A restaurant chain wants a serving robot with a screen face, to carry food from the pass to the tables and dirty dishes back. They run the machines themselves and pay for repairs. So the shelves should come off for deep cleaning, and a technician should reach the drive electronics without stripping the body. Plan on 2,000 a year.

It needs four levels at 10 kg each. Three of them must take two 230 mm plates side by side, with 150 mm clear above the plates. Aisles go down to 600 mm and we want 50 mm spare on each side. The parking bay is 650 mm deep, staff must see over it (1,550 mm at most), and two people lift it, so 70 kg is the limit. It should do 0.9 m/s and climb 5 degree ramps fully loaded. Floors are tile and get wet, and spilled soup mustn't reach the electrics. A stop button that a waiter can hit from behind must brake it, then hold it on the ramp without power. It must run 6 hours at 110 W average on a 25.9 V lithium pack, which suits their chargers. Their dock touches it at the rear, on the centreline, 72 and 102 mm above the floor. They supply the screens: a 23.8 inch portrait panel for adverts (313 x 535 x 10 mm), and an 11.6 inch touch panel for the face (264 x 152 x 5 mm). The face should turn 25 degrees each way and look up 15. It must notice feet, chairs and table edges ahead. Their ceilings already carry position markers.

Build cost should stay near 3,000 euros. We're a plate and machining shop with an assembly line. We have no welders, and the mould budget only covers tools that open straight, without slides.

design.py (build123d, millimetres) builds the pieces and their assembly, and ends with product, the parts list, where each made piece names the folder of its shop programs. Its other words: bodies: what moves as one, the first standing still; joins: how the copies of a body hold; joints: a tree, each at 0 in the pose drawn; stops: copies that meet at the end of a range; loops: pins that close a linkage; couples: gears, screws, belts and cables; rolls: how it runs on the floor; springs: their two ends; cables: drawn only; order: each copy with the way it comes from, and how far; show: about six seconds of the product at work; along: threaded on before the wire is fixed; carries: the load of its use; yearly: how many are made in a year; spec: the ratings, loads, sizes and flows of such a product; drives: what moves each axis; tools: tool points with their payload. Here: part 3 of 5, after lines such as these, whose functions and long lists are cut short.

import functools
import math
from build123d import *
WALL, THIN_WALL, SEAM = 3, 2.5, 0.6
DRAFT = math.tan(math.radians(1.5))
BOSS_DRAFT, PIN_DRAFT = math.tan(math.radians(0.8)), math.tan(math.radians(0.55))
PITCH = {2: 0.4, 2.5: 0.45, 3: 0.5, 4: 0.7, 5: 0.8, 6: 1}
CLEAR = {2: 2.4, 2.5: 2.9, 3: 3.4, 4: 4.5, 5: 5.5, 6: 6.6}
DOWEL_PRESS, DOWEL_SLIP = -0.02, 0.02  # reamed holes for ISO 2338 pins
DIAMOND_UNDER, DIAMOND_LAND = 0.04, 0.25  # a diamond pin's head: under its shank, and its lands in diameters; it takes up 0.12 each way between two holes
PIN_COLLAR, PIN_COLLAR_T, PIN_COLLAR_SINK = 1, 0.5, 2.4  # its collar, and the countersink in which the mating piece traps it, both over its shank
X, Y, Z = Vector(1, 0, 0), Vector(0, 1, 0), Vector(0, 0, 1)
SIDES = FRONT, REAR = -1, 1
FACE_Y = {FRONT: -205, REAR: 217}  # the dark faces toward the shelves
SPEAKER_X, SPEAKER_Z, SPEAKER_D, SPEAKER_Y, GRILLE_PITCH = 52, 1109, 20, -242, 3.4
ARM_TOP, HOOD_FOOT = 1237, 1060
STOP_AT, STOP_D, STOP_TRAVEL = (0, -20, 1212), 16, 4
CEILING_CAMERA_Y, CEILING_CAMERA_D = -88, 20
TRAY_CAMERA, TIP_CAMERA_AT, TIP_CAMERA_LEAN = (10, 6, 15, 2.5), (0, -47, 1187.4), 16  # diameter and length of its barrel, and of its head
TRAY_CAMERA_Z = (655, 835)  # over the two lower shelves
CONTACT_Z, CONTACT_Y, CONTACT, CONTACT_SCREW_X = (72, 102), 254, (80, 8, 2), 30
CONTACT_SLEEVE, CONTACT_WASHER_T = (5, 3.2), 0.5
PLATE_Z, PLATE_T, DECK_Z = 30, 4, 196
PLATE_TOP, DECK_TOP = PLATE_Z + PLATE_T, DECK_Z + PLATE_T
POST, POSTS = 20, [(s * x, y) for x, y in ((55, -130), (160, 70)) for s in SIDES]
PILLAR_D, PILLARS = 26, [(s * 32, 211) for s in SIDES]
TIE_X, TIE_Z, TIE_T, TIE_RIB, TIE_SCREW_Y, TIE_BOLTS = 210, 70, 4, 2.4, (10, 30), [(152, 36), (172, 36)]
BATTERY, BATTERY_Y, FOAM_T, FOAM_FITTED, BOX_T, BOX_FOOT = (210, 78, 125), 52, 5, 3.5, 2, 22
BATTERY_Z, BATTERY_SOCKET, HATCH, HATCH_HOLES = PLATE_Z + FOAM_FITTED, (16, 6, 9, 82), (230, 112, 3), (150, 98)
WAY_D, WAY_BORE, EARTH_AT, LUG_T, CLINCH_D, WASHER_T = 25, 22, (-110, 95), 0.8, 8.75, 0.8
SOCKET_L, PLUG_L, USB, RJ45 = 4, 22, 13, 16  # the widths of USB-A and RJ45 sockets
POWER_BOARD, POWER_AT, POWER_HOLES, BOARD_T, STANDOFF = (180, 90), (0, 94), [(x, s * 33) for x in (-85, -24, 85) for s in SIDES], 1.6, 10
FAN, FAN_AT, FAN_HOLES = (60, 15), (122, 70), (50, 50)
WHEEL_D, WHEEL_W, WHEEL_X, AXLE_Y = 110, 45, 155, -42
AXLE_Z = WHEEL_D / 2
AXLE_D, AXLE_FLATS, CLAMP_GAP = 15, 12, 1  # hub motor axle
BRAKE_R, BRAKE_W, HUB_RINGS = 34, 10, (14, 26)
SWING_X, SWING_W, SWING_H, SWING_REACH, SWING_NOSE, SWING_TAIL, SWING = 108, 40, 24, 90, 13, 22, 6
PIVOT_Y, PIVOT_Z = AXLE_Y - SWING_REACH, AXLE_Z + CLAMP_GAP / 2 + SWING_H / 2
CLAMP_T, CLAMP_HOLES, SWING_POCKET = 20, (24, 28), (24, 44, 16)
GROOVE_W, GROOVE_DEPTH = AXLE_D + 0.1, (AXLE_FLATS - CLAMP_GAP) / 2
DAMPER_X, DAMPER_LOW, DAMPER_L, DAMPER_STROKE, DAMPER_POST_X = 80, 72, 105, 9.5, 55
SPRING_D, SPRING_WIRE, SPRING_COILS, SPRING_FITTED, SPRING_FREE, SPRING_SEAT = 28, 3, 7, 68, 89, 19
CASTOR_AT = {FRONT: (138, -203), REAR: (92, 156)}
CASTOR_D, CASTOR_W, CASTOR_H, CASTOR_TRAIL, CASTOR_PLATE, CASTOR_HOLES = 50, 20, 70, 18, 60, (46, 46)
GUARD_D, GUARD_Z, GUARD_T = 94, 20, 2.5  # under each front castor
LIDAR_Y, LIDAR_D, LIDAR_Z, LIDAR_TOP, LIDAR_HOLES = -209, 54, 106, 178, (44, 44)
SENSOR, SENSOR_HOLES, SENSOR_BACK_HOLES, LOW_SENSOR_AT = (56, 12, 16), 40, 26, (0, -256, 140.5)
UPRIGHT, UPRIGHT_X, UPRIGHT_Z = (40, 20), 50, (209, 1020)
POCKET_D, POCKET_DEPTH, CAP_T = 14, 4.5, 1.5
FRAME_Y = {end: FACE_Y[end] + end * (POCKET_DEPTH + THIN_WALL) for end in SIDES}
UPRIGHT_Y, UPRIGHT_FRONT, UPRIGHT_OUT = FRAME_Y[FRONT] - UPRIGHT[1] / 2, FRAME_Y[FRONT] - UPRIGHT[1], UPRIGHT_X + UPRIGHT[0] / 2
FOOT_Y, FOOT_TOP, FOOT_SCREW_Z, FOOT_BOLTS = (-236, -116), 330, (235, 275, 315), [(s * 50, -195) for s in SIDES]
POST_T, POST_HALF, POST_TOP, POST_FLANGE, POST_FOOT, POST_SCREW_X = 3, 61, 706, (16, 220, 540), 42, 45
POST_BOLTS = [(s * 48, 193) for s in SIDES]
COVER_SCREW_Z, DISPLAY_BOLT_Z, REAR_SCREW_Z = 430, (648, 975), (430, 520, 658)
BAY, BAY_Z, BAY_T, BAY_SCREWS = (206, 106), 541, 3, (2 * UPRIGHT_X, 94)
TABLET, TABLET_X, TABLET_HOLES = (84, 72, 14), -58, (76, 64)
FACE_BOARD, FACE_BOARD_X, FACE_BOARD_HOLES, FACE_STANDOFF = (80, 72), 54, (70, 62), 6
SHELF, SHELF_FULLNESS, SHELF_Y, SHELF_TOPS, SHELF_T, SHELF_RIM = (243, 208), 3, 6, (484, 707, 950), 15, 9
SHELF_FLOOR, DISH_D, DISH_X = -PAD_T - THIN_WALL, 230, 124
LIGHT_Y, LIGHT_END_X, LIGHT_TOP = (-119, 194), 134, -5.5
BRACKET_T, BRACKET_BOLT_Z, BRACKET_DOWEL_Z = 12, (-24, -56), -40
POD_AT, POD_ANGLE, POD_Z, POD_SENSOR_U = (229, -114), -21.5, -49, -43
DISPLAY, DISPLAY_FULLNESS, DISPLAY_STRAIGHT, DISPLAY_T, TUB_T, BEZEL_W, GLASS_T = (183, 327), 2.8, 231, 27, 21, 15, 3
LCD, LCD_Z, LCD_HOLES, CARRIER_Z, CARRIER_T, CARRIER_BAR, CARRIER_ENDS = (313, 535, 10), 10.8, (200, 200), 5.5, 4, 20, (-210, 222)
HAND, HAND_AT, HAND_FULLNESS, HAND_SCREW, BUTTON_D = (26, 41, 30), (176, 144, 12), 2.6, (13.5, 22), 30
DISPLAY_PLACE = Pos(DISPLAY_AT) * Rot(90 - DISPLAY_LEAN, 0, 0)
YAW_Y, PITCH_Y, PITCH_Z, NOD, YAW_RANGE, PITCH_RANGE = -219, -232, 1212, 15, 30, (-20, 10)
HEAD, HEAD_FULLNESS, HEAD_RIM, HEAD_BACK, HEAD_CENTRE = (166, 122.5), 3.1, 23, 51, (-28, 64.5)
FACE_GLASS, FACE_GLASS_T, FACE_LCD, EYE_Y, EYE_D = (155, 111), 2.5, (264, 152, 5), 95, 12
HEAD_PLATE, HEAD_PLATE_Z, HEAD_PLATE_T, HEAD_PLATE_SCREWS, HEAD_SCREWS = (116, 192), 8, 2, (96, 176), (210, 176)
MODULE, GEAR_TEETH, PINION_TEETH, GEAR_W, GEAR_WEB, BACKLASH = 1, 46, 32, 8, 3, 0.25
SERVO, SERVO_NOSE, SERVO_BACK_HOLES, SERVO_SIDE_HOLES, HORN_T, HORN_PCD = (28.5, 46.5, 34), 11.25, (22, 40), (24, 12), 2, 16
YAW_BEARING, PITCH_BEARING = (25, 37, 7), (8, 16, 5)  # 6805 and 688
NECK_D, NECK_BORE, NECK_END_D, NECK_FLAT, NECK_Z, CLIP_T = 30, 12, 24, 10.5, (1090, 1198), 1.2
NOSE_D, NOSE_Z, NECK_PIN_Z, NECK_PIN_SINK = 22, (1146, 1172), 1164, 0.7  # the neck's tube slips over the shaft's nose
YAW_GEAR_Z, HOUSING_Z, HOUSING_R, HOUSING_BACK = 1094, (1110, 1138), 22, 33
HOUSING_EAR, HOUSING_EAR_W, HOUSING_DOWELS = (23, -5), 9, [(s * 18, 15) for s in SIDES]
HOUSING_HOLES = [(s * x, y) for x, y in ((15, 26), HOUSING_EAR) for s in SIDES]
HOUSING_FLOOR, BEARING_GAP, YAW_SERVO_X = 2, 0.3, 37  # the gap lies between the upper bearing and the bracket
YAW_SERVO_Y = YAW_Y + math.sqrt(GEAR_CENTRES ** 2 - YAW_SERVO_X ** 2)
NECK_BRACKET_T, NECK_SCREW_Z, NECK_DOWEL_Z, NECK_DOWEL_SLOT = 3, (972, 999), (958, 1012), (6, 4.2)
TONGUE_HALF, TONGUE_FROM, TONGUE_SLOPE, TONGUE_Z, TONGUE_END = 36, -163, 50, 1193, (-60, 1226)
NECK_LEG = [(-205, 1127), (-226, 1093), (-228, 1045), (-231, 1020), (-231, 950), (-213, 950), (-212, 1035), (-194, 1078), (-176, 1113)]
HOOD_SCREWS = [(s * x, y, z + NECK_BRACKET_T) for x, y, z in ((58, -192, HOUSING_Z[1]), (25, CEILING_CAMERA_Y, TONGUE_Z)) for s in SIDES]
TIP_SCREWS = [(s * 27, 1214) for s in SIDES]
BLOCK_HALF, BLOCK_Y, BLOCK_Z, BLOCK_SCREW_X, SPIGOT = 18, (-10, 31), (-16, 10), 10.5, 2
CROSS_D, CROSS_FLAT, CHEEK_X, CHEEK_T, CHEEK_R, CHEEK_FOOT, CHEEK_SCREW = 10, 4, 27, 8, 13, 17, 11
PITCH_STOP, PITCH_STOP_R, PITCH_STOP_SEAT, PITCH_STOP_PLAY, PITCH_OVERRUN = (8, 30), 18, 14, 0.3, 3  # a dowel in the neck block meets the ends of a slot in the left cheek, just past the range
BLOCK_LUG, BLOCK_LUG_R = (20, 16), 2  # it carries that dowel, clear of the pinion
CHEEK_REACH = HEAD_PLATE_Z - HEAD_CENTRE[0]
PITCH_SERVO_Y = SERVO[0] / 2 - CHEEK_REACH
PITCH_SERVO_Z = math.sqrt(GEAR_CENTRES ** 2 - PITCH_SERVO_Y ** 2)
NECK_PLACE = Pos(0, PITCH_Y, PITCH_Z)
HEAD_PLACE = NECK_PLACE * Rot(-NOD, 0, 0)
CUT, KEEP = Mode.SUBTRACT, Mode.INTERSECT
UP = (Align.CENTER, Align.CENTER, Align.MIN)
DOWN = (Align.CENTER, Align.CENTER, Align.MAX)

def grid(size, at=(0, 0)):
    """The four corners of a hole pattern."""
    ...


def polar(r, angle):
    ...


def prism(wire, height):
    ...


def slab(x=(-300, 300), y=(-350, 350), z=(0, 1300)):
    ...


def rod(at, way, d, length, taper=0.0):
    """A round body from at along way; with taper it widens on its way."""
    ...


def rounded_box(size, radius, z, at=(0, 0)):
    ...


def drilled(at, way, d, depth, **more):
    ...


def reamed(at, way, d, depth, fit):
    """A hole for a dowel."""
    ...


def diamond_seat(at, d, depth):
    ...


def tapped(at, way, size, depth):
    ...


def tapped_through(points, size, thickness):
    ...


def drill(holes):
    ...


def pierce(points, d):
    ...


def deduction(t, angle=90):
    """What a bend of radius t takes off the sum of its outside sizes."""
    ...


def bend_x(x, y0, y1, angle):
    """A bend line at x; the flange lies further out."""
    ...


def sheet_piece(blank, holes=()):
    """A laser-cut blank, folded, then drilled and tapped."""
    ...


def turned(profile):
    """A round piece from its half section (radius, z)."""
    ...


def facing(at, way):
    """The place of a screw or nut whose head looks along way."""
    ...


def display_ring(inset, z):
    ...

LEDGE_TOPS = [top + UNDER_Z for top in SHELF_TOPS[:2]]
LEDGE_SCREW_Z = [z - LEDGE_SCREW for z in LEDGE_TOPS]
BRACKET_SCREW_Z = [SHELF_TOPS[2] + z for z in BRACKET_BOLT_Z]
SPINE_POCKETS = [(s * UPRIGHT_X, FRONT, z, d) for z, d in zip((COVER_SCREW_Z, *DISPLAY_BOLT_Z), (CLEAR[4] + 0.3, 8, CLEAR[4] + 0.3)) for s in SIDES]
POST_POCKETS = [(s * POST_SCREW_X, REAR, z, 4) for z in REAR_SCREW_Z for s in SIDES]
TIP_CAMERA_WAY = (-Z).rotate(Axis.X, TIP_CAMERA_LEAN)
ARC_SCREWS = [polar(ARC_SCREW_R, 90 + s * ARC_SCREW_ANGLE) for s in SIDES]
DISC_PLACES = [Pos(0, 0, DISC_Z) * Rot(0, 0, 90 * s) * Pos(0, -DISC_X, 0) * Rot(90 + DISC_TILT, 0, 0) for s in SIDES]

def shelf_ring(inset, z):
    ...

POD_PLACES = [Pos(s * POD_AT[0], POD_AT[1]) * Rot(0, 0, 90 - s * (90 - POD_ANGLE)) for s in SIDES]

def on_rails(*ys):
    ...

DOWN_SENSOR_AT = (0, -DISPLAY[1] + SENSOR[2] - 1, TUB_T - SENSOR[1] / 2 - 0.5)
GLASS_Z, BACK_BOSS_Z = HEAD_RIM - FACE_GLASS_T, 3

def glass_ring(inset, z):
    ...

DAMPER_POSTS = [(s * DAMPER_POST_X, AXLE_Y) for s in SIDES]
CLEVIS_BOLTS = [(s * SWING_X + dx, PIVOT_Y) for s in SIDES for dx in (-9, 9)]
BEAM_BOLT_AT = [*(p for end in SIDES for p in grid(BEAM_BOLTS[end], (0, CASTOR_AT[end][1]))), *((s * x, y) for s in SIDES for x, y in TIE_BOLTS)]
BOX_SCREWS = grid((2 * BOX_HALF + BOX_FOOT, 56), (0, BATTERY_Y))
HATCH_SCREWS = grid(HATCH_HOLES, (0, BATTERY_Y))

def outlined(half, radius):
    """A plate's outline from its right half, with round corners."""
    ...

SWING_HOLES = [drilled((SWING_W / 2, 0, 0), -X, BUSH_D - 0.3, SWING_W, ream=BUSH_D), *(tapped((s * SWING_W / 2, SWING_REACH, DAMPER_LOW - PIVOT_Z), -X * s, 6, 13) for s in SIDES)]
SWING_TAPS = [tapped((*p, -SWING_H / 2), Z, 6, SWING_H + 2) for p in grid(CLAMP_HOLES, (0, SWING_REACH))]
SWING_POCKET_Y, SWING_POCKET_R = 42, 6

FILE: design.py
def make_swing_arm():
    """About its pivot; the hub motor's axle lies in the groove underneath."""
    with BuildPart() as arm:
        add(slab((-SWING_W / 2, SWING_W / 2), (-SWING_NOSE, SWING_REACH + SWING_TAIL), (-SWING_H / 2, SWING_H / 2)))
        with BuildSketch(Plane.XY.offset(-SWING_H / 2)):
            with Locations((0, SWING_POCKET_Y)):
                RectangleRounded(*SWING_POCKET[:2], SWING_POCKET_R)
        extrude(amount=SWING_POCKET[2], mode=CUT)
        with Locations((0, SWING_REACH, -SWING_H / 2)):
            Box(SWING_W, GROOVE_W, GROOVE_DEPTH, align=UP, mode=CUT)
        drill(SWING_HOLES + SWING_TAPS)
    return arm.part


def make_axle_clamp():
    with BuildPart() as clamp:
        Box(SWING_W, 2 * SWING_TAIL, CLAMP_T, align=DOWN)
        Box(SWING_W, GROOVE_W, GROOVE_DEPTH, align=DOWN, mode=CUT)
        with Locations(*grid(CLAMP_HOLES)):
            Hole(CLEAR[6] / 2)
    return clamp.part


def make_spring():
    with BuildPart() as spring:
        Cylinder(SPRING_D / 2, SPRING_FITTED, align=UP)
        Hole(SPRING_D / 2 - SPRING_WIRE)
    return spring.part


def spine_foot_blank():
    """A U on the deck, whose cheeks brace the uprights."""
    half, less = UPRIGHT_OUT + PLATE_T, deduction(PLATE_T)
    out = half - less - DECK_TOP
    with BuildSketch() as blank:
        add(outlined([(out + FOOT_TOP, FOOT_Y[0]), (out + FOOT_TOP, FRAME_Y[FRONT] + 4), (out + DECK_TOP + 24, FOOT_Y[1])], 5))
        pierce(FOOT_BOLTS + POSTS[:2] + [(s * (out + z), UPRIGHT_Y) for s in SIDES for z in FOOT_SCREW_Z], CLEAR[6])
    return blank.sketch, PLATE_T, [bend_x(s * (half - less / 2), *FOOT_Y, 90) for s in SIDES]


def make_spine_foot():
    return sheet_piece(spine_foot_blank())


def upright_holes():
    """About the upright's axis, at true heights; its side holes are tapped both ways, so that one piece serves left and right."""
    w, d = UPRIGHT
    through = [*((z, CLEAR[4]) for z in (COVER_SCREW_Z, *DISPLAY_BOLT_Z)), *((z, CLEAR[6]) for z in BRACKET_SCREW_Z), (SHELF_TOPS[2] + BRACKET_DOWEL_Z, 4.1)]
    return [*(drilled((0, d / 2, z), -Y, size, d) for z, size in through), *(tapped((0, -d / 2, z), Y, 4, 7) for _, z in grid(BAY_SCREWS, (0, BAY_Z))[:2]),
            *(tapped((s * w / 2, 0, z), -X * s, size, 10) for s in SIDES for size, heights in ((6, FOOT_SCREW_Z), (5, NECK_SCREW_Z)) for z in heights),
            *(tapped((0, d / 2, z), -Y, 4, 11) for z in LEDGE_SCREW_Z), *(reamed((s * w / 2, 0, z), -X * s, 4, 7, DOWEL_PRESS) for s in SIDES for z in NECK_DOWEL_Z)]


def make_upright():
    """Solid bar, so that the shelf bolts don't crush it."""
    with BuildPart() as upright:
        with BuildSketch(Plane.XY.offset(UPRIGHT_Z[0])):
            Rectangle(*UPRIGHT)
        extrude(amount=UPRIGHT_Z[1] - UPRIGHT_Z[0])
        drill(upright_holes())
    return upright.part


def rear_post_blank():
    """A channel with a foot; y is the height over the deck, and z points forward from its back."""
    less, (depth, low, high), height = deduction(POST_T), POST_FLANGE, POST_TOP - DECK_TOP
    web = POST_HALF - 2 * POST_T - 1
    foot = less - FRAME_Y[REAR] - POST_T
    with BuildSketch() as blank:
        with Locations((0, (height + less - POST_FOOT) / 2)):
            RectangleRounded(2 * web + 6, height - less + POST_FOOT, 5)
        with Locations((0, (low + high) / 2 - DECK_TOP)):
            RectangleRounded(2 * (POST_HALF + 6 + depth - less), high - low, 3)
        pierce([(x, y + foot) for x, y in PILLARS + POST_BOLTS], CLEAR[6])
        pierce([(x, z - DECK_TOP) for x, _, z, _ in POST_POCKETS], 4)
        with Locations((0, 120), (0, 380)):
            SlotOverall(130, 40, 90, mode=CUT)
    return blank.sketch, POST_T, [*(bend_x(s * (POST_HALF + 6 - less / 2), low - DECK_TOP, high - DECK_TOP, -90) for s in SIDES), ((web + 3, less / 2), (-web - 3, less / 2), 90)]


REAR_POST_HOLES = tapped_through(on_rails(*(z - DECK_TOP for z in LEDGE_SCREW_Z)), 4, POST_T)


def make_rear_post():
    return sheet_piece(rear_post_blank(), REAR_POST_HOLES)


def bay_plate_blank():
    with BuildSketch() as blank:
        RectangleRounded(*BAY, 6)
        pierce(grid(BAY_SCREWS), CLEAR[4])
    return blank.sketch, BAY_T, []


BAY_HOLES = [*tapped_through(grid(TABLET_HOLES, (TABLET_X, 0)), 3, BAY_T), *(drilled((*p, BAY_T), -Z, 4, BAY_T, ream=4.2) for p in grid(FACE_BOARD_HOLES, (FACE_BOARD_X, 0)))]


def make_bay_plate():
    return sheet_piece(bay_plate_blank(), BAY_HOLES)


# ======== Neck

YAW_SERVO_SCREWS = grid(SERVO_BACK_HOLES, (YAW_SERVO_X, YAW_SERVO_Y + SERVO[1] / 2 - SERVO_NOSE))
CAMERA_SCREWS = [(s * 10, CEILING_CAMERA_Y + s * 10) for s in SIDES]

def neck_bracket_blank():
    """A bridge between the uprights that carries the yaw drive, with a tongue up the camera arm; at true x and y, about the underside of its top."""
    t, less, shallow = NECK_BRACKET_T, deduction(NECK_BRACKET_T), deduction(NECK_BRACKET_T, TONGUE_SLOPE)
    half, top, slope = UPRIGHT_OUT + t, HOUSING_Z[1] + t, math.radians(TONGUE_SLOPE)
    out = half + top - less
    rise = TONGUE_Z - HOUSING_Z[1]
    first = TONGUE_FROM - shallow / 2
    second = first + rise / math.sin(slope) + t * math.tan(slope / 2) - shallow
    shift = second - shallow / 2 - (TONGUE_FROM + rise / math.tan(slope) - t * math.tan(slope / 2))
    tab = TONGUE_END[0] + shift - less - TONGUE_Z
    (y0, _), (y1, _) = NECK_LEG[0], NECK_LEG[-1]
    with BuildSketch() as blank:
        add(outlined([(54, YAW_Y - 2), (63, y0), *((out - z, y) for y, z in NECK_LEG), (63, y1), (56, TONGUE_FROM - 4), (TONGUE_HALF, TONGUE_FROM - 4), (TONGUE_HALF, tab + TONGUE_END[1])], 1))
        with Locations((0, YAW_Y)):
            Circle(HOUSING_R - 0.5)
        with Locations((0, YAW_Y + HOUSING_EAR[1])):
            SlotCenterToCenter(2 * HOUSING_EAR[0], HOUSING_EAR_W)
        pierce([(0, YAW_Y)], YAW_BEARING[1] - 4)
        pierce([(x, YAW_Y + y) for x, y in HOUSING_HOLES], CLEAR[4])
        pierce([(s * (out - z), UPRIGHT_Y) for s in SIDES for z in NECK_SCREW_Z], CLEAR[5])
        with Locations(*((s * (out - NECK_DOWEL_Z[1]), UPRIGHT_Y) for s in SIDES)):
            SlotOverall(*NECK_DOWEL_SLOT, mode=CUT)
        pierce([(x, y + shift * (z > top)) for x, y, z in HOOD_SCREWS], 4)
        pierce([(x, y + shift) for x, y in CAMERA_SCREWS], CLEAR[3])
        pierce([(0, tab + STOP_AT[2]), (-18, (first + second) / 2)], 14)
    return blank.sketch, t, [((-TONGUE_HALF, y), (TONGUE_HALF, y), angle) for y, angle in ((TONGUE_END[0] + shift - less / 2, 90), (second, -TONGUE_SLOPE), (first, TONGUE_SLOPE))] + [bend_x(s * (half - less / 2), y0, y1, -90) for s in SIDES]


# A dowel, a diamond pin and the servo's close-fitting screws set the gears' centres. Two dowels, the upper one in a slot, set the arm on each upright
NECK_BRACKET_HOLES = [*(tapped((x, TONGUE_END[0], z - HOUSING_Z[1]), -Y, 3, NECK_BRACKET_T + 1.4) for x, z in TIP_SCREWS),
                      *(drilled((*p, NECK_BRACKET_T), -Z, 2.6, NECK_BRACKET_T) for p in YAW_SERVO_SCREWS),
                      *(reamed((x, YAW_Y + y, NECK_BRACKET_T), -Z, 3, NECK_BRACKET_T, DOWEL_SLIP) for x, y in HOUSING_DOWELS),
                      *(reamed((s * (UPRIGHT_OUT + NECK_BRACKET_T), UPRIGHT_Y, NECK_DOWEL_Z[0] - HOUSING_Z[1]), -X * s, 4, NECK_BRACKET_T, DOWEL_SLIP) for s in SIDES)]


def make_neck_bracket():
    return sheet_piece(neck_bracket_blank(), NECK_BRACKET_HOLES)


HOUSING_H, HOUSING_BORE, HOUSING_SEAT = HOUSING_Z[1] - HOUSING_Z[0], YAW_BEARING[1] - 4, YAW_BEARING[1] - 0.02  # N7 seat
HOUSING_TAPS = [tapped((*p, 0), -Z, 4, 10) for p in HOUSING_HOLES]
HOUSING_DOWEL_HOLES = [diamond_seat((*HOUSING_DOWELS[0], 0), 3, 5), reamed((*HOUSING_DOWELS[1], 0), -Z, 3, 5, DOWEL_PRESS)]


def housing_section():
    with BuildSketch() as section:
        with Locations((0, HOUSING_BACK / 2)):
            Rectangle(2 * HOUSING_R, HOUSING_BACK)
        fillet(section.vertices().group_by(Axis.Y)[-1], 4)
        Circle(HOUSING_R)
        with Locations((0, HOUSING_EAR[1])):
            SlotCenterToCenter(2 * HOUSING_EAR[0], HOUSING_EAR_W)
    return section.sketch


def make_neck_housing():
    """A slice of an extrusion, bored for two 6805 bearings; about the middle of its top."""
    with BuildPart() as housing:
        extrude(housing_section(), -HOUSING_H)
        Hole(HOUSING_BORE / 2)
        Cylinder(HOUSING_SEAT / 2, HOUSING_H - HOUSING_FLOOR, align=DOWN, mode=CUT)
        add(rod((0, 0, -0.5), Z, HOUSING_SEAT, 0.6, 1), mode=CUT)
        drill(HOUSING_TAPS + HOUSING_DOWEL_HOLES)
    return housing.part


SLEEVE_L = HOUSING_H - HOUSING_FLOOR - BEARING_GAP - 2 * YAW_BEARING[2]
OUTER_SLEEVE, INNER_SLEEVE = (YAW_BEARING[1] - 0.1, 33), (28.4, YAW_BEARING[0] + 0.2)  # outside and bore


def sleeve(d, bore):
    return turned([(bore / 2, 0), (d / 2, 0), (d / 2, SLEEVE_L - 0.3), (d / 2 - 0.3, SLEEVE_L), (bore / 2, SLEEVE_L)])


def make_bearing_sleeve():
    return sleeve(*OUTER_SLEEVE)


def make_inner_sleeve():
    """Between the inner rings, so that no pressing force crosses the balls."""
    return sleeve(*INNER_SLEEVE)


JOURNAL_R, CLIP_R, SHOULDER_R = YAW_BEARING[0] / 2 + 0.005, 11.45, 14  # k5 seat; groove for a DIN 471 size 24 circlip
JOURNAL_Z, SHOULDER_Z = HOUSING_Z[0] + HOUSING_FLOOR, HOUSING_Z[1] - BEARING_GAP
NECK_END_R, NOSE_R, TUBE_R = NECK_END_D / 2 - 0.02, NOSE_D / 2 - 0.02, NECK_D / 2 - 0.02
NECK_SHAFT = [(NECK_BORE / 2, NECK_Z[0]), (NECK_END_R - 0.5, NECK_Z[0]), (NECK_END_R, NECK_Z[0] + 0.5), (NECK_END_R, YAW_GEAR_Z - CLIP_T - 0.1), (CLIP_R, YAW_GEAR_Z - CLIP_T - 0.1), (CLIP_R, YAW_GEAR_Z),
              (NECK_END_R, YAW_GEAR_Z), (NECK_END_R, JOURNAL_Z), (JOURNAL_R, JOURNAL_Z + 0.8), (JOURNAL_R, SHOULDER_Z), (SHOULDER_R, SHOULDER_Z), (SHOULDER_R, NOSE_Z[0]),
              (NOSE_R, NOSE_Z[0]), (NOSE_R, NOSE_Z[1] - 1), (NOSE_R - 1, NOSE_Z[1]), (NECK_BORE / 2, NOSE_Z[1])]
NECK_FLAT_TOP = YAW_GEAR_Z + GEAR_W + 4
NOSE_TAPS = [tapped((s * NOSE_R, 0, NECK_PIN_Z), -X * s, 4, 6.4) for s in SIDES]


def make_neck_shaft():
    """Hollow for the head's cables, with a flat for the yaw gear; its bearings are pressed on at the bench. At true heights."""
    with BuildPart() as shaft:
        add(turned(NECK_SHAFT))
        add(slab((-15, 15), (NECK_FLAT, 15), (NECK_Z[0] - 1, NECK_FLAT_TOP)), mode=CUT)
        drill(NOSE_TAPS)
    return shaft.part


SOCKET_TOP = NOSE_Z[1] + 1
NECK_TUBE = [(NOSE_D / 2 + 0.6, NOSE_Z[0]), (TUBE_R - 0.5, NOSE_Z[0]), (TUBE_R, NOSE_Z[0] + 0.5), (TUBE_R, NECK_Z[1] - 0.5), (TUBE_R - 0.5, NECK_Z[1]), (NECK_BORE / 2, NECK_Z[1]),
             (NECK_BORE / 2, SOCKET_TOP), (NOSE_D / 2, SOCKET_TOP), (NOSE_D / 2, NOSE_Z[0] + 0.6)]
NECK_TUBE_HOLES = [*(tapped((s * BLOCK_SCREW_X, 0, NECK_Z[1]), -Z, 3, 8) for s in SIDES),
                   *(drilled((s * TUBE_R, 0, NECK_PIN_Z), -X * s, CLEAR[4], 4, countersink=8.96 + 2 * NECK_PIN_SINK) for s in SIDES)]


def make_neck_tube():
    """Carries the head, which two screws free from the shaft; at true heights."""
    with BuildPart() as neck:
        add(turned(NECK_TUBE))
        drill(NECK_TUBE_HOLES)
    return neck.part


BLOCK_NECK_Y = YAW_Y - PITCH_Y
GEAR_SCREWS = [(s * 5, -11) for s in SIDES]  # they take the pitch gear's torque
PITCH_STOP_AT = Vector(-BLOCK_HALF, *polar(-PITCH_STOP_R, sum(PITCH_RANGE) / 2))
BLOCK_HOLES = [drilled((BLOCK_HALF, 0, 0), -X, CROSS_D - 0.2, 2 * BLOCK_HALF, ream=CROSS_D), tapped((0, 0, BLOCK_Z[1]), -Z, 4, 7) | {"depth": 9}, *(tapped((BLOCK_HALF, *p), -X, 3, 6) for p in GEAR_SCREWS),
               reamed(PITCH_STOP_AT, X, PITCH_STOP[0], PITCH_STOP_SEAT, DOWEL_PRESS)]


def block_section():
    with BuildSketch() as section:
        with Locations((0, sum(BLOCK_Y) / 2)):
            Rectangle(2 * BLOCK_HALF, BLOCK_Y[1] - BLOCK_Y[0])
        fillet(section.vertices().group_by(Axis.Y)[-1], BLOCK_HALF - 1)
        with Locations((-BLOCK_HALF, BLOCK_Y[0])):
            Rectangle(*BLOCK_LUG, align=(Align.MIN, Align.MAX))
        fillet(section.vertices().filter_by_position(Axis.X, -BLOCK_HALF, BLOCK_HALF - 1).filter_by_position(Axis.Y, BLOCK_Y[0] - BLOCK_LUG[1], BLOCK_Y[0]), BLOCK_LUG_R)
        pierce([(0, BLOCK_NECK_Y)], NECK_BORE)
    return section.sketch


def make_neck_block():
    """Joins the neck to the cross shaft; about the pitch axis."""
    with BuildPart() as block:
        extrude(Pos(0, 0, BLOCK_Z[0]) * block_section(), BLOCK_Z[1] - BLOCK_Z[0])
        with Locations((0, BLOCK_NECK_Y, BLOCK_Z[0])):
            Cylinder(NECK_D / 2, SPIGOT, align=UP, mode=CUT)
            with Locations((-BLOCK_SCREW_X, 0), (BLOCK_SCREW_X, 0)):
                Hole(CLEAR[3] / 2)
        drill(BLOCK_HOLES)
    return block.part


CROSS_R, STUB_R, CROSS_END = CROSS_D / 2 - 0.01, PITCH_BEARING[0] / 2 + 0.003, CHEEK_X + PITCH_BEARING[2] + 0.5
CROSS_HALF = [(CROSS_R, CHEEK_X), (STUB_R, CHEEK_X), (STUB_R, CROSS_END - 0.5), (STUB_R - 0.5, CROSS_END), (0, CROSS_END)]
CROSS_SHAFT = [*((r, -z) for r, z in reversed(CROSS_HALF)), *CROSS_HALF]
CROSS_FLAT_FROM = -6


def make_cross_shaft():
    with BuildPart() as shaft:
        add(turned(CROSS_SHAFT))
        add(slab((-6, 6), (CROSS_FLAT + 0.05, 6), (CROSS_FLAT_FROM, CROSS_END)), mode=CUT)
    return shaft.part


CHEEK_BORE, CHEEK_SEAT = PITCH_BEARING[1] - 3, PITCH_BEARING[1] - 0.015  # N7 seat
CHEEK_HOLES = [tapped((s * CHEEK_SCREW, CHEEK_REACH, -CHEEK_T / 2), -Y, 3, 8) for s in SIDES]
CHEEK_SLOT_HALF = (PITCH_RANGE[1] - PITCH_RANGE[0]) / 2 + PITCH_OVERRUN - math.degrees(PITCH_STOP_PLAY / PITCH_STOP_R)


def cheek_section():
    with BuildSketch() as section:
        Polygon((-CHEEK_R, 0), (CHEEK_R, 0), (CHEEK_R, 4), (CHEEK_FOOT, CHEEK_REACH - 8), (CHEEK_FOOT, CHEEK_REACH), (-CHEEK_FOOT, CHEEK_REACH), (-CHEEK_FOOT, CHEEK_REACH - 8), (-CHEEK_R, 4), align=None)
        fillet(section.vertices().filter_by_position(Axis.Y, 1, CHEEK_REACH - 1), 12)
        Circle(CHEEK_R)
        with BuildLine(mode=Mode.PRIVATE) as travel:
            CenterArc((0, 0), PITCH_STOP_R, 90 - CHEEK_SLOT_HALF, 2 * CHEEK_SLOT_HALF)
        SlotArc(travel.edge(), PITCH_STOP[0] + 2 * PITCH_STOP_PLAY, mode=CUT)
    return section.sketch


def make_head_cheek():
    """Carries a 688 bearing, and has a slot for the pitch stop; about the mouth of its seat."""
    with BuildPart() as cheek:
        extrude(cheek_section(), -CHEEK_T)
        Hole(CHEEK_BORE / 2)
        Cylinder(CHEEK_SEAT / 2, PITCH_BEARING[2], align=DOWN, mode=CUT)
        add(rod((0, 0, -0.3), Z, CHEEK_SEAT, 0.4, 1), mode=CUT)
        drill(CHEEK_HOLES)
    return cheek.part


def toothed(teeth):
    """An involute wheel with a tooth on +x."""
    pitch, angle = MODULE * teeth / 2, math.radians(20)
    base, root, tip = pitch * math.cos(angle), pitch - 1.25 * MODULE, pitch + MODULE

    def half_tooth(r):
        slope = math.acos(min(base / r, 1))
        return math.degrees((math.pi * MODULE / 2 - BACKLASH / 2) / (2 * pitch) + math.tan(angle) - angle - math.tan(slope) + slope)

    edges = []
    for k in range(teeth):
        up, down = ([polar(r, 360 * k / teeth + s * half_tooth(r)) for r in (root, pitch, tip)] for s in SIDES)
        edges += [Edge.make_three_point_arc(*up), Edge.make_line(up[2], down[2]), Edge.make_three_point_arc(*down[::-1]), Edge.make_line(down[0], polar(root, 360 * (k + 1) / teeth - half_tooth(root)))]
    return Wire(edges)


def keyed(d, flat, z):
    """A bore with a flat on +y."""
    return rod((0, 0, z[0]), Z, d, z[1] - z[0]) & slab((-d, d), (-d, flat), z)


def gear_room(teeth, hub):
    """The hollow between a wheel's rim and its hub."""
    room = rod((0, 0, GEAR_WEB), Z, MODULE * (teeth - 8), GEAR_W + 12, DRAFT)
    return room - rod((0, 0, GEAR_WEB), Z, hub, GEAR_W + 13, -BOSS_DRAFT) if hub else room


YAW_HUB = JOURNAL_Z - YAW_GEAR_Z - 0.2
HORN_SCREWS = [polar(HORN_PCD / 2, a) for a in range(0, 360, 90)]


def make_yaw_gear():
    with BuildPart() as gear:
        extrude(Face(toothed(GEAR_TEETH)), GEAR_W, dir=Z)
        add(rod((0, 0, 0), Z, 29, YAW_HUB, -BOSS_DRAFT))
        add([gear_room(GEAR_TEETH, 29.2), keyed(NECK_END_D + 0.04, NECK_FLAT + 0.03, (-1, GEAR_W)), rod((0, 0, GEAR_W), Z, NECK_END_D + 0.04, 11, BOSS_DRAFT)], mode=CUT)
    return gear.part


def make_pitch_gear():
    with BuildPart() as gear:
        extrude(Face(toothed(GEAR_TEETH)), GEAR_W, dir=Z)
        add([gear_room(GEAR_TEETH, 16), keyed(CROSS_D + 0.02, CROSS_FLAT + 0.08, (-1, GEAR_W + 1))], mode=CUT)
        with Locations(*GEAR_SCREWS):
            Hole(CLEAR[3] / 2)
    return gear.part


def make_pinion():
    with BuildPart() as gear:
        extrude(Face(toothed(PINION_TEETH)), GEAR_W, dir=Z)
        add(gear_room(PINION_TEETH, 0), mode=CUT)
        Hole(4.05)  # pilot on the servo's horn
        with Locations(*HORN_SCREWS):
            Hole(1.1)
    return gear.part


PITCH_SERVO_AT = (BLOCK_HALF - HORN_T - SERVO[2] / 2, PITCH_SERVO_Z - HEAD_CENTRE[1] + SERVO[1] / 2 - SERVO_NOSE)
PITCH_SERVO_SCREWS = grid(SERVO_SIDE_HOLES[::-1], PITCH_SERVO_AT)
CHEEK_SCREWS = grid((2 * CHEEK_X + CHEEK_T, 2 * CHEEK_SCREW), (0, -HEAD_CENTRE[1]))


def head_plate_blank():
    with BuildSketch() as blank:
        RectangleRounded(*HEAD_PLATE, 8)
        with Locations((0, 62)):
            RectangleRounded(64, 48, 8, mode=CUT)
        with Locations((BLOCK_HALF + GEAR_W / 2, PITCH_SERVO_Z - HEAD_CENTRE[1])):
            RectangleRounded(GEAR_W + 4, 22, 2, mode=CUT)
        pierce(grid(HEAD_PLATE_SCREWS) + CHEEK_SCREWS, CLEAR[3])
        pierce(PITCH_SERVO_SCREWS, CLEAR[2.5])
    return blank.sketch, HEAD_PLATE_T, []


def make_head_plate():
    return sheet_piece(head_plate_blank())


# ======== Circuit boards, bare

def bare_board(outline, holes, d):
    with BuildPart() as board:
        extrude(outline, BOARD_T, dir=Z)
        with Locations(*holes):
            Hole(d / 2)
    return board.part


def make_power_board():
    return bare_board(Face(rounded_box(POWER_BOARD, 3, 0)), POWER_HOLES, 3.2)


def make_interface_board():
    return bare_board(Face(rounded_box(FACE_BOARD, 3, 0)), grid(FACE_BOARD_HOLES), 3.2)


LIGHT_BOARD, LIGHT_PLUG = (46, 73, 32), (0, 54)  # inner and outer radius, and the height of its ends


def light_board_outline():
    with BuildSketch() as outline:
        Circle(LIGHT_BOARD[1])
        Circle(LIGHT_BOARD[0], mode=CUT)
        with Locations((0, LIGHT_BOARD[2] + 40)):
            Rectangle(160, 80, mode=KEEP)
        fillet(outline.vertices(), 1.5)
    return outline.sketch


def make_light_board():
    return bare_board(light_board_outline(), ARC_SCREWS, 2.7)


# ======== Bought parts, to their outer sizes

CAP_HEADS = {2: (3.8, 2), 2.5: (4.5, 2.5), 3: (5.5, 3), 4: (7, 4), 5: (8.5, 5), 6: (10, 6)}


@functools.cache
def screw(name):
    """A standard screw by its name; its head bears on z = 0."""
    kind, size = name.split()
    d, length = (float(v) for v in size.lstrip("M").split("x"))
    r, shank = d / 2, [(0, -length), (d * 0.39, -length), (d / 2, d * 0.11 - length)]
    if kind == "ISO4762":
        head = [(r, 0), (CAP_HEADS[d][0] / 2, 0), (CAP_HEADS[d][0] / 2, 0.9 * d), (CAP_HEADS[d][0] * 0.45, d), (0, d)]
    elif kind == "ISO7380":
        head = [(r, 0), (min(0.95 * d, 5.25), 0), (min(0.95 * d, 5.25), 0.08 * d), (0.8 * d, 0.25 * d), (0.45 * d, 0.55 * d), (0, 0.55 * d)]
    elif kind == "ISO10642":
        head = [(r, -0.62 * d), (1.12 * d, 0), (0, 0)]
    elif kind == "ISO4026":
        head = [(r, 0), (0, 0)]
    else:
        shank, head = [(0, -length), (0.1 * d, -length), (r, 0.8 * d - length)], [(r, 0), (0.95 * d, 0), (0.95 * d, 0.48 * d), (0.62 * d, 0.83 * d), (0, 0.83 * d)]
    with BuildPart() as part:
        add(turned(shank + head))
        with BuildSketch(Plane.XY.offset(head[-1][1])):
            RegularPolygon(d * (0.4 if kind == "ISO4762" else 0.26), 6, major_radius=False)
        extrude(amount=-0.4 * d, mode=CUT)
    return part.part


def tube(outside, bore, z0, z1):
    return turned([(bore / 2, z0), (outside / 2, z0), (outside / 2, z1), (bore / 2, z1)])


def dowel(d, length):
    """ISO 2338."""
    return turned([(0, 0), (0.4 * d, 0), (d / 2, 0.1 * d), (d / 2, length - 0.1 * d), (0.4 * d, length), (0, length)])


def diamond_pin(d, length, head):
    """A locating pin with a round shank to press in, and a collar. Its head is relieved to two lands, on +x and -x, which stand across the line to the round dowel."""
    r, land, rim, top = (d - DIAMOND_UNDER) / 2, DIAMOND_LAND * d / 2, (d + PIN_COLLAR) / 2, length - head - 0.1
    with BuildPart() as pin:
        add(turned([(0, 0), (0.4 * d, 0), (d / 2, 0.1 * d), (d / 2, top - PIN_COLLAR_T), (rim, top - PIN_COLLAR_T), (rim, top), (r, top), (r, length - 0.15 * d), (0.35 * d, length), (0, length)]))
        with BuildSketch(Plane.XY.offset(length - head)):
            Polygon((-d, land), (-math.sqrt(r * r - land * land), land), (0, 0.36 * d), (math.sqrt(r * r - land * land), land), (d, land), (d, d), (-d, d), align=None)
            mirror(about=Plane.XZ)
        extrude(amount=head, mode=CUT)
    return pin.part


def hex_nut(flats, bore, height):
    with BuildPart() as nut:
        with BuildSketch():
            RegularPolygon(flats / 2, 6, major_radius=False)
        extrude(amount=height)
        Hole(bore / 2)
    return nut.part


def clip(bore, outside, t, mouth):
    with BuildPart() as part:
        add(tube(outside, bore, 0, t))
        add(slab((-mouth / 2, mouth / 2), (0, outside), (-1, t + 1)), mode=CUT)
    return part.part


def shoulder_screw(length):
    """ISO 7379, 8 mm shoulder on M6; the shoulder's end bears on z = 0."""
    return turned([(0, -11), (3, -11), (3, 0), (3.98, 0), (3.98, length), (6.5, length), (6.5, length + 5.5), (0, length + 5.5)])


def threads(points, way, size, depth):
    return [{"male": False, "d": size, "pitch": PITCH[size], "from": list(Vector(p)), "to": list(Vector(p) + way * depth)} for p in points]


def unit(body, tapped_holes):
    with BuildPart() as part:
        add(body)
        add([rod(t["from"], Vector(t["to"]) - Vector(t["from"]), t["d"], (Vector(t["to"]) - Vector(t["from"])).length) for t in tapped_holes], mode=CUT)
    return part.part


AXLE_IN = SWING_X - SWING_W / 2 - WHEEL_X


def make_hub_stator():
    """Axle, bearings and wound stator of a hub motor; z points outward."""
    r, inner = AXLE_D / 2, SWING_X + SWING_W / 2 - WHEEL_X
    with BuildPart() as stator:
        add(turned([(4, AXLE_IN), (r, AXLE_IN), (r, inner), (11, inner), (11, -20), (16, -20), (16, -12.5), (36, -12.5), (36, 11.5), (16, 11.5), (16, 19), (0, 19), (0, 0), (4, 0)]))
        add([slab((s * AXLE_FLATS / 2, s * 10), (-10, 10), (AXLE_IN, inner)) for s in SIDES], mode=CUT)
        with PolarLocations(31, 18):
            Box(11, 2, 26, mode=CUT)
    return stator.part


def make_hub_rotor():
    """With the drum of its spring-applied brake on the outer face."""
    w = WHEEL_W / 2
    top = w + BRAKE_W
    rings = [p for r in reversed(HUB_RINGS) for p in ((r + 1, top), (r + 0.5, top - 1), (r - 0.5, top - 1), (r - 1, top))]
    return turned([(11.3, -w), (44, -w), (44, w - 2), (40, w), (BRAKE_R + 1, w), (BRAKE_R, top - 1), (BRAKE_R - 1, top), *rings, (0, top),
                   (0, 19.1), (16.04, 19.1), (16.04, 12), (36.5, 12), (36.5, -13), (16.04, -13), (16.04, -20.1), (11.3, -20.1)])


def make_tyre():
    r, w = WHEEL_D / 2, WHEEL_W / 2
    grooves = [p for z in (-10, 0, 10) for p in ((r, z - 1), (r - 1.5, z - 0.7), (r - 1.5, z + 0.7), (r, z + 1))]
    return turned([(44, -w), (r - 6, -w), (r - 2, 2 - w), (r, 6 - w), *grooves, (r, w - 6), (r - 2, w - 2), (r - 6, w), (44, w)])


def make_castor_plate():
    with BuildPart() as plate:
        with BuildSketch():
            RectangleRounded(CASTOR_PLATE, CASTOR_PLATE, 6)
            pierce(grid(CASTOR_HOLES), CLEAR[5])
        extrude(amount=-3)
        add(turned([(0, -3), (20, -3), (20, -7), (6, -7), (6, -11), (9, -11), (9, -13), (0, -13)]))
    return plate.part


CASTOR_HUB = (0, CASTOR_TRAIL, CASTOR_D / 2 - CASTOR_H)


def make_castor_fork():
    inside, (_, y, z) = CASTOR_W / 2 + 1, CASTOR_HUB
    with BuildPart() as fork:
        with BuildSketch(Plane.YZ):
            Polygon((-16, -9), (-14, -18), (y - 6, z - 4), (y, z - 7), (y + 7, z - 3), (y + 2, -22), (16, -9), align=None)
        extrude(amount=inside + 2.5, both=True)
        Box(2 * inside, 80, 120, mode=CUT)
        add([tube(44, 12.1, -10.9, -7.1), rod((-inside - 4, y, z), X, 6, 2 * inside + 8)])
    return fork.part


def make_castor_guard():
    """A disc on a front castor's fork, which keeps napkins and cords out of the wheel."""
    with BuildPart() as guard:
        with BuildSketch(Plane.XY.offset(GUARD_Z - CASTOR_H)):
            Circle(GUARD_D / 2)
            with Locations((0, CASTOR_TRAIL)):
                RectangleRounded(CASTOR_W + 2, CASTOR_D + 2, 3, mode=CUT)
        extrude(amount=GUARD_T)
        chamfer(guard.faces().sort_by(Axis.Z)[0].outer_wire().edges(), 2)
        add(make_castor_fork(), mode=CUT)
    return guard.part


def make_castor_wheel():
    r, w = CASTOR_D / 2, CASTOR_W / 2
    return turned([(3.04, -w - 0.9), (7, -w - 0.9), (7, 2 - w), (17, 2 - w), (18, -w), (r - 3, -w), (r, 4 - w), (r, w - 4), (r - 3, w), (18, w), (17, w - 2), (7, w - 2), (7, w + 0.9), (3.04, w + 0.9)])


def damper_eye(z, width):
    """A ring round a rubber bush, whose steel sleeve stands out on both sides."""
    return Pos(0, 0, z) * Rot(0, 90, 0) * (tube(14, 8.04, 2 - width / 2, width / 2 - 2) + tube(11, 8.04, -width / 2, width / 2))


COLLAR_D, COLLAR_T, COLLAR_THREAD = 20, 4, (13, 23)
LOW_EYE, HIGH_EYE, PISTON_Z = 2 * (SWING_X - SWING_W / 2 - DAMPER_X), 2 * (DAMPER_X - DAMPER_POST_X - POST / 2), 58


def make_damper_body():
    """About the lower eye, as it stands."""
    seat, low, high = SPRING_SEAT + SPRING_FITTED, PISTON_Z - DAMPER_STROKE, PISTON_Z + 6 + DAMPER_STROKE
    body = turned([(3.04, low - 8), (9, low - 8), (9, seat), (SPRING_D / 2, seat), (SPRING_D / 2, seat + 3), (5, seat + 5), (5, DAMPER_L - 4.5), (0, DAMPER_L - 4.5), (0, high), (7.04, high), (7.04, low), (3.04, low)])
    return body + damper_eye(DAMPER_L, HIGH_EYE - 0.2)


def make_damper_rod():
    r, (low, high) = COLLAR_D / 2, COLLAR_THREAD
    piston = turned([(0, 4.5), (5, 4.5), (5, low - 2), (r, low), (r, high), (3, high), (3, PISTON_Z), (7, PISTON_Z), (7, PISTON_Z + 6), (0, PISTON_Z + 6)])
    return piston + damper_eye(0, LOW_EYE - 0.2)


def make_deck_bush():
    """A slit nylon bush that snaps into the deck and guards the cables from its edge; its flange lies on z = 0."""
    r, bore, barb = WAY_D / 2 - 0.1, WAY_BORE / 2, -PLATE_T - 0.3
    with BuildPart() as bush:
        add(turned([(bore, barb - 2), (r - 0.4, barb - 2), (r + 0.6, barb), (r, barb), (r, 0), (r + 1.6, 0), (r + 1.6, 1.5), (bore + 0.8, 1.5), (bore, 0.7)]))
        with PolarLocations(r, 8):
            Box(6, 1.5, 8, align=DOWN, mode=CUT)
    return bush.part


def ring_terminal(size):
    with BuildPart() as lug:
        with BuildSketch():
            Circle(size)
            with Locations((0, -7)):
                Rectangle(4, 12)
            pierce([(0, 0)], size + 0.3)
        extrude(amount=LUG_T)
    return lug.part


def lock_nut(flats, size, metal, height):
    """ISO 10511."""
    return hex_nut(flats, size, metal) + turned([(size / 2, metal), (0.47 * flats, metal), (0.4 * flats, height), (size / 2, height)])


def make_clinch_nut():
    return turned([(3, -0.9), (CLINCH_D / 2, -0.9), (CLINCH_D / 2, 0), (5.5, 0), (5.5, 4), (3, 4)])


def make_battery():
    """With a sunk socket in its back."""
    width, depth, height, z = BATTERY_SOCKET
    return prism(rounded_box(BATTERY[:2], 5, 0), BATTERY[2]) - Pos(0, BATTERY[1] / 2, z) * Box(width, 2 * depth, height)


LIDAR_THREADS = threads([(*p, 0) for p in grid(LIDAR_HOLES)], Z, 3, 7)


def make_lidar():
    height = LIDAR_TOP - LIDAR_Z
    return unit(prism(rounded_box((56, 56), 8, 0), 36) + turned([(0, 36), (LIDAR_D / 2, 36), (LIDAR_D / 2, height - 2), (LIDAR_D / 2 - 2, height), (0, height)]), LIDAR_THREADS)


SENSOR_THREADS = [*threads([(s * SENSOR_BACK_HOLES / 2, 0, 0) for s in SIDES], -Y, 3, 6), *threads([(s * SENSOR_HOLES / 2, -SENSOR[2] / 2 + 1, -SENSOR[1] / 2) for s in SIDES], Z, 3, 6)]


def make_stereo_sensor():
    """It looks along -y from its back."""
    lenses = [rod((x, -SENSOR[2], 0), Y, d, 0.6) for x, d in ((-12, 7), (0, 4), (12, 7))]
    return unit(slab((-SENSOR[0] / 2, SENSOR[0] / 2), (-SENSOR[2], 0), (-SENSOR[1] / 2, SENSOR[1] / 2)) - lenses, SENSOR_THREADS)


def socket(x, y, z, width):
    """A keyed socket that stands out of a case along y."""
    shell = slab((x - width / 2, x + width / 2), (y, y + math.copysign(SOCKET_L, y)), (z - 4, z + 4))
    return shell + slab((x - 0.8, x + 0.8), (y, y + math.copysign(SOCKET_L, y)), (z + 4, z + 5))


def finned_case(size, holes, screw_size, sockets, flange=2):
    """A cased electronics unit on its base flange; sockets lists x, side, width and height."""
    length, width, height = size
    with BuildPart() as case:
        with BuildSketch():
            RectangleRounded(length, width, 3)
            pierce(grid(holes), CLEAR[screw_size])
        extrude(amount=flange)
        Box(holes[0] - 10, width, height, align=UP)
        with Locations((0, 0, height)), GridLocations(8, 0, int(holes[0] / 8) - 3, 1):
            Box(5, width, height / 4, align=DOWN, mode=CUT)
        add([socket(x, side * width / 2, z, wide) for x, side, wide, z in sockets])
    return case.part


def make_fan():
    with BuildPart() as fan:
        with BuildSketch():
            RectangleRounded(FAN[0], FAN[0], 4)
            Circle(FAN[0] / 2 - 2, mode=CUT)
            pierce(grid(FAN_HOLES), CLEAR[4])
            Circle(12)
            with PolarLocations(20, 7):
                Rectangle(18, 2)
        extrude(amount=FAN[1])
    return fan.part


SERVO_THREADS = [*threads([(x, y, -HORN_T - SERVO[2]) for x, y in grid(SERVO_BACK_HOLES, (0, SERVO[1] / 2 - SERVO_NOSE))], Z, 2.5, 4),
                 *(t for s in SIDES for t in threads([(s * SERVO[0] / 2, y, z) for y, z in grid(SERVO_SIDE_HOLES, (SERVO[1] / 2 - SERVO_NOSE, -HORN_T - SERVO[2] / 2))], -X * s, 2.5, 4))]
HORN_THREADS = threads([(*p, 0) for p in HORN_SCREWS], -Z, 2, 3.6)


def make_servo_case():
    """About the face of its horn."""
    case = prism(rounded_box(SERVO[:2], 2.5, -HORN_T - SERVO[2], (0, SERVO[1] / 2 - SERVO_NOSE)), SERVO[2])
    return unit(case - turned([(0, -12.1), (6.04, -12.1), (6.04, -8.9), (4.04, -8.9), (4.04, -4.1), (10.5, -4.1), (10.5, 0), (0, 0)]), SERVO_THREADS)


def make_servo_horn():
    return unit(turned([(0, -12), (6, -12), (6, -9), (4, -9), (4, -4), (10.25, -4), (10.25, 0), (4, 0), (4, 2), (0, 2)]), HORN_THREADS)


CAMERA_THREADS = threads([(x, y - CEILING_CAMERA_Y, 0) for x, y in CAMERA_SCREWS], Z, 3, 6)


def make_ceiling_camera():
    top = ARM_TOP - TONGUE_Z - NECK_BRACKET_T
    return unit(prism(rounded_box((28, 28), 3, 0), 24) + turned([(0, 24), (CEILING_CAMERA_D / 2, 24), (CEILING_CAMERA_D / 2, top - 0.5), (7, top - 0.5), (7, top - 1.5), (0, top)]), CAMERA_THREADS)


def make_tray_camera():
    """A wide-angle camera that tells whether a shelf is empty; its head lies on z = 0."""
    d, length, head, height = TRAY_CAMERA
    return turned([(0, -length), (d / 2, -length), (d / 2, 0), (head / 2, 0), (head / 2 - 1, height), (3.5, height), (3, height - 0.8), (0, height - 0.2)])


def make_stop_body():
    """A 16 mm stop switch; the panel's face is z = 0."""
    r = STOP_D / 2
    return turned([(0, -30), (7, -30), (7, -12), (r, -12), (r, 0), (10, 0), (10, 1.5), (4.04, 1.5), (4.04, -5), (6.04, -5), (6.04, -7 - STOP_TRAVEL), (0, -7 - STOP_TRAVEL)])


def make_stop_button():
    return turned([(0, -7), (6, -7), (6, -5), (4, -5), (4, 1.6 + STOP_TRAVEL), (9, 1.6 + STOP_TRAVEL), (12, 10), (12.5, 16), (11, 17), (0, 17.5)])


def make_hand_button():
    """A flush touch key with a light ring, whose flange lies inside the hand and whose back bears on the display's edge."""
    r, back = BUTTON_D / 2, DISPLAY[0] - HAND_AT[0] + 0.05
    return turned([(0, back), (13, back), (13, 18), (r + 1, 18), (r + 1, 20.5), (r, 20.5), (r, 24.5), (r - 2.5, 25.3), (r - 2.5, 24.5), (r - 3, 24.5), (r - 3, 25.4), (0, HAND[0])])


LCD_THREADS = threads([(*p, CARRIER_Z + CARRIER_T) for p in grid(LCD_HOLES)], Z, 4, 6)


def make_display_panel():
    return unit(prism(rounded_box(LCD[:2], 3, LCD_Z), LCD[2]) + [rod(t["from"], Z, 9, 3) for t in LCD_THREADS], LCD_THREADS)


def make_display_glass():
    return prism(display_ring(BEZEL_W + 0.6, DISPLAY_T - GLASS_T), GLASS_T)


def make_face_screen():
    """Touch glass with its panel bonded behind."""
    return prism(glass_ring(0.6, GLASS_Z), FACE_GLASS_T) + prism(rounded_box(FACE_LCD[:2], 3, GLASS_Z - FACE_LCD[2]), FACE_LCD[2]) - rod((0, EYE_Y, 0), Z, EYE_D + 0.2, 30)


def make_face_camera():
    return prism(rounded_box((30, 13), 1.5, GLASS_Z - 6, (0, EYE_Y)), 6) + Pos(0, EYE_Y) * turned([(0, GLASS_Z), (EYE_D / 2, GLASS_Z), (EYE_D / 2, HEAD_RIM), (3, HEAD_RIM), (2.5, HEAD_RIM - 1), (0, HEAD_RIM - 0.6)])


def make_light_strip():
    return (prism(shelf_ring(5, SHELF_FLOOR - 5), 5) - prism(shelf_ring(8, -12), 12)) & slab((80, 260), (LIGHT_Y[0] + 5, LIGHT_Y[1] - 10), (-20, 0))


def make_rocker_switch():
    """A snap-in rocker for a 19.2 x 12.9 cut-out; the panel's face is z = 0."""
    with BuildPart() as switch:
        add([slab((-7.6, 7.6), (-6.35, 6.35), (-11, 0)), slab((-3.9, 3.9), (-2.4, 2.4), (-17, -11)), slab((-10.5, 10.5), (-7.5, 7.5), (0, 2))])
        with BuildSketch(Plane.XZ):
            Polygon((7.6, -11), (9.4, -11), (9.4, -6), (10, -THIN_WALL - 0.1), (9.4, -THIN_WALL - 0.1), (9.4, -0.5), (8.6, -0.5), (8.6, -10), (7.6, -10), align=None)
            mirror(about=Plane.YZ)
        extrude(amount=3, both=True)
        with BuildSketch(Plane.XZ):
            Polygon((-8.3, 2), (8.3, 2), (8.3, 5), (0, 3.2), (-8.3, 3), align=None)
        extrude(amount=5, both=True)
    return switch.part


def make_charge_socket():
    return turned([(0, -13), (3.25, -13), (3.25, -8), (4, -8), (4, 0), (5, 0), (5, 2), (2.8, 2), (2.8, -6), (0, -6)])

def make_dish():
    r = DISH_D / 2
    return turned([(0, 2), (55, 2), (56, 0), (61, 0), (63, 3), (90, 12), (r, 26), (r, 30), (r - 3, 30), (88, 16), (60, 7), (0, 6)])


def make_speaker():
    r = SPEAKER_D / 2
    return turned([(0, -2), (r - 2, 0), (r + 1.5, 0), (r + 1.5, -3), (7, -8), (0, -8)])


# ======== Where the copies stand

def flat(points, z, way=Z):
    return [facing((*p, z), way) for p in points]


def right_and_left(place):
    """A piece on the right, and its copy turned half round about y."""
    return [Rot(0, 180, 0) * place, place]


def shelf_place(top):
    return Pos(0, SHELF_Y, top)


SHELVES = [shelf_place(top) for top in SHELF_TOPS]
PIVOTS = [Pos(s * SWING_X, PIVOT_Y, PIVOT_Z) for s in SIDES]
HUBS = [Pos(s * WHEEL_X, AXLE_Y, AXLE_Z) * Rot(0, 90 * s, 0) for s in SIDES]
DAMPERS = [Pos(s * DAMPER_X, AXLE_Y, DAMPER_LOW) for s in SIDES]
CASTORS = [Pos(s * CASTOR_AT[end][0], CASTOR_AT[end][1], CASTOR_H) for end in SIDES for s in SIDES]
ARCS = [disc * Rot(0, 0, turn) for disc in DISC_PLACES for turn in (0, 180)]
LIGHTS = [shelf * Pos(0, 0, (LIGHT_TOP - SHELF_T) / 2) * turn * Pos(0, 0, (SHELF_T - LIGHT_TOP) / 2) for shelf in SHELVES for turn in right_and_left(Pos())]
STRIPS = [shelf * Pos(0, 0, SHELF_FLOOR - 2.5) * turn * Pos(0, 0, 2.5 - SHELF_FLOOR) for shelf in SHELVES for turn in right_and_left(Pos())]
HANDS = [DISPLAY_PLACE * Pos(s * HAND_AT[0], *HAND_AT[1:]) * Rot(0, 0, 90 - 90 * s) for s in SIDES]
BAY_PLACE = Pos(0, UPRIGHT_FRONT, BAY_Z) * Rot(90, 0, 0)
POD_SENSORS = [SHELVES[2] * pod * Pos(POD_SENSOR_U + 1, 0, POD_Z + 6 + SENSOR[1] / 2) * Rot(0, 0, 90) for pod in POD_PLACES]
SENSORS = [Pos(LOW_SENSOR_AT), DISPLAY_PLACE * Pos(DOWN_SENSOR_AT), *POD_SENSORS]
SERVOS = [Pos(YAW_SERVO_X, YAW_SERVO_Y, YAW_GEAR_Z + GEAR_W) * Rot(0, 180, 0), HEAD_PLACE * Pos(BLOCK_HALF, PITCH_SERVO_Y, PITCH_SERVO_Z) * Location(Plane((0, 0, 0), x_dir=Y, z_dir=X))]
YAW_GEAR_PLACE = Pos(0, YAW_Y, YAW_GEAR_Z)
CROSS_PLACE = NECK_PLACE * Location(Plane((0, 0, 0), x_dir=Y, z_dir=X))
PITCH_GEAR_PLACE = CROSS_PLACE * Pos(0, 0, BLOCK_HALF)


def meshed(servo, gear):
    """The place of a horn and its pinion, turned so that the teeth mesh."""
    toward, back = (gear.inverse() * servo).position, (servo.inverse() * gear).position
    same_way = (gear.inverse() * servo).z_axis.direction.Z
    tooth = math.degrees(math.atan2(toward.Y, toward.X)) * GEAR_TEETH / 360
    return servo * Rot(0, 0, math.degrees(math.atan2(back.Y, back.X)) + (0.5 + same_way * tooth) * 360 / PINION_TEETH)


HORNS = [meshed(SERVOS[0], YAW_GEAR_PLACE), meshed(SERVOS[1], PITCH_GEAR_PLACE)]
YAW_BEARINGS = [Pos(0, YAW_Y, z) for z in (JOURNAL_Z, SHOULDER_Z - YAW_BEARING[2])]
PITCH_BEARINGS = [NECK_PLACE * facing((s * CHEEK_X, 0, 0), X * s) for s in SIDES]
CHEEKS = [HEAD_PLACE * Location(Plane((s * CHEEK_X, 0, 0), x_dir=-Z * s, z_dir=-X * s)) for s in SIDES]
CAPS = [facing((x, FACE_Y[end] + end * CAP_T, z), -Y * end) for x, end, z, _ in SPINE_POCKETS + POST_POCKETS]
CONTACT_SEATS = [Location(Plane((s * CONTACT_SCREW_X, CONTACT_Y - THIN_WALL, z), x_dir=-Z * s, z_dir=-Y)) for z in CONTACT_Z for s in SIDES]
CONTACT_LUGS = [seat * Pos(0, 0, CONTACT_WASHER_T) for seat in CONTACT_SEATS[1:3]]
LEDGES = [Location(Plane((0, FRAME_Y[end], z), x_dir=X * end, z_dir=-Y * end)) for end in SIDES for z in LEDGE_TOPS]
TIES = [Pos(0, 0, TIE_Z + TIE_T / 2) * turn * Pos(0, 0, -TIE_T / 2) for turn in right_and_left(Pos())]
TRAY_CAMERAS = [*(facing((0, FACE_Y[FRONT], z), Y) for z in TRAY_CAMERA_Z), facing(TIP_CAMERA_AT, TIP_CAMERA_WAY)]
STOP_PLACE = facing(STOP_AT, Y)
BRACKET_TOP = HOUSING_Z[1] + NECK_BRACKET_T
HOUSING_PINS = [Pos(x, YAW_Y + y, BRACKET_TOP - 8) * Rot(0, 0, 90) for x, y in HOUSING_DOWELS]

# Each kind of screw: its standard name and its places. Machine screws without a lock nut carry a locking patch
SCREWS = {
    "Post foot bolt": ("ISO7380 M6x16", flat(POSTS + DAMPER_POSTS, PLATE_Z, -Z)),
    "Pillar bolt": ("ISO7380 M6x30", flat(PILLARS, CASTOR_H, -Z)),
    "Deck bolt": ("ISO7380 M6x12", flat(POSTS[2:], DECK_TOP)),
    "Flush deck bolt": ("ISO10642 M6x12", flat(DAMPER_POSTS, DECK_TOP)),
    "Frame bolt": ("ISO7380 M6x16", flat(POSTS[:2], DECK_TOP + PLATE_T) + flat(PILLARS, DECK_TOP + POST_T)),
    "Foot bolt": ("ISO7380 M6x12", flat(FOOT_BOLTS, DECK_TOP + PLATE_T) + flat(POST_BOLTS, DECK_TOP + POST_T)),
    "Beam bolt": ("ISO4762 M5x45", flat(BEAM_BOLT_AT, PLATE_Z, -Z)),
    "Castor screw": ("ISO7380 M5x8", [c * p for c in CASTORS for p in flat(grid(CASTOR_HOLES), -3, -Z)]),
    "Clevis bolt": ("ISO7380 M6x16", flat(CLEVIS_BOLTS, PLATE_Z, -Z)),
    "Clamp screw": ("ISO4762 M6x35", [p for s in SIDES for p in flat(grid(CLAMP_HOLES, (s * SWING_X, AXLE_Y)), AXLE_Z - CLAMP_GAP / 2 - CLAMP_T, -Z)]),
    "Battery screw": ("ISO7380 M4x6", flat(BOX_SCREWS, PLATE_TOP + BOX_T)),
    "Hatch screw": ("ISO7380 M4x8", flat(HATCH_SCREWS, PLATE_Z - HATCH[2], -Z)),
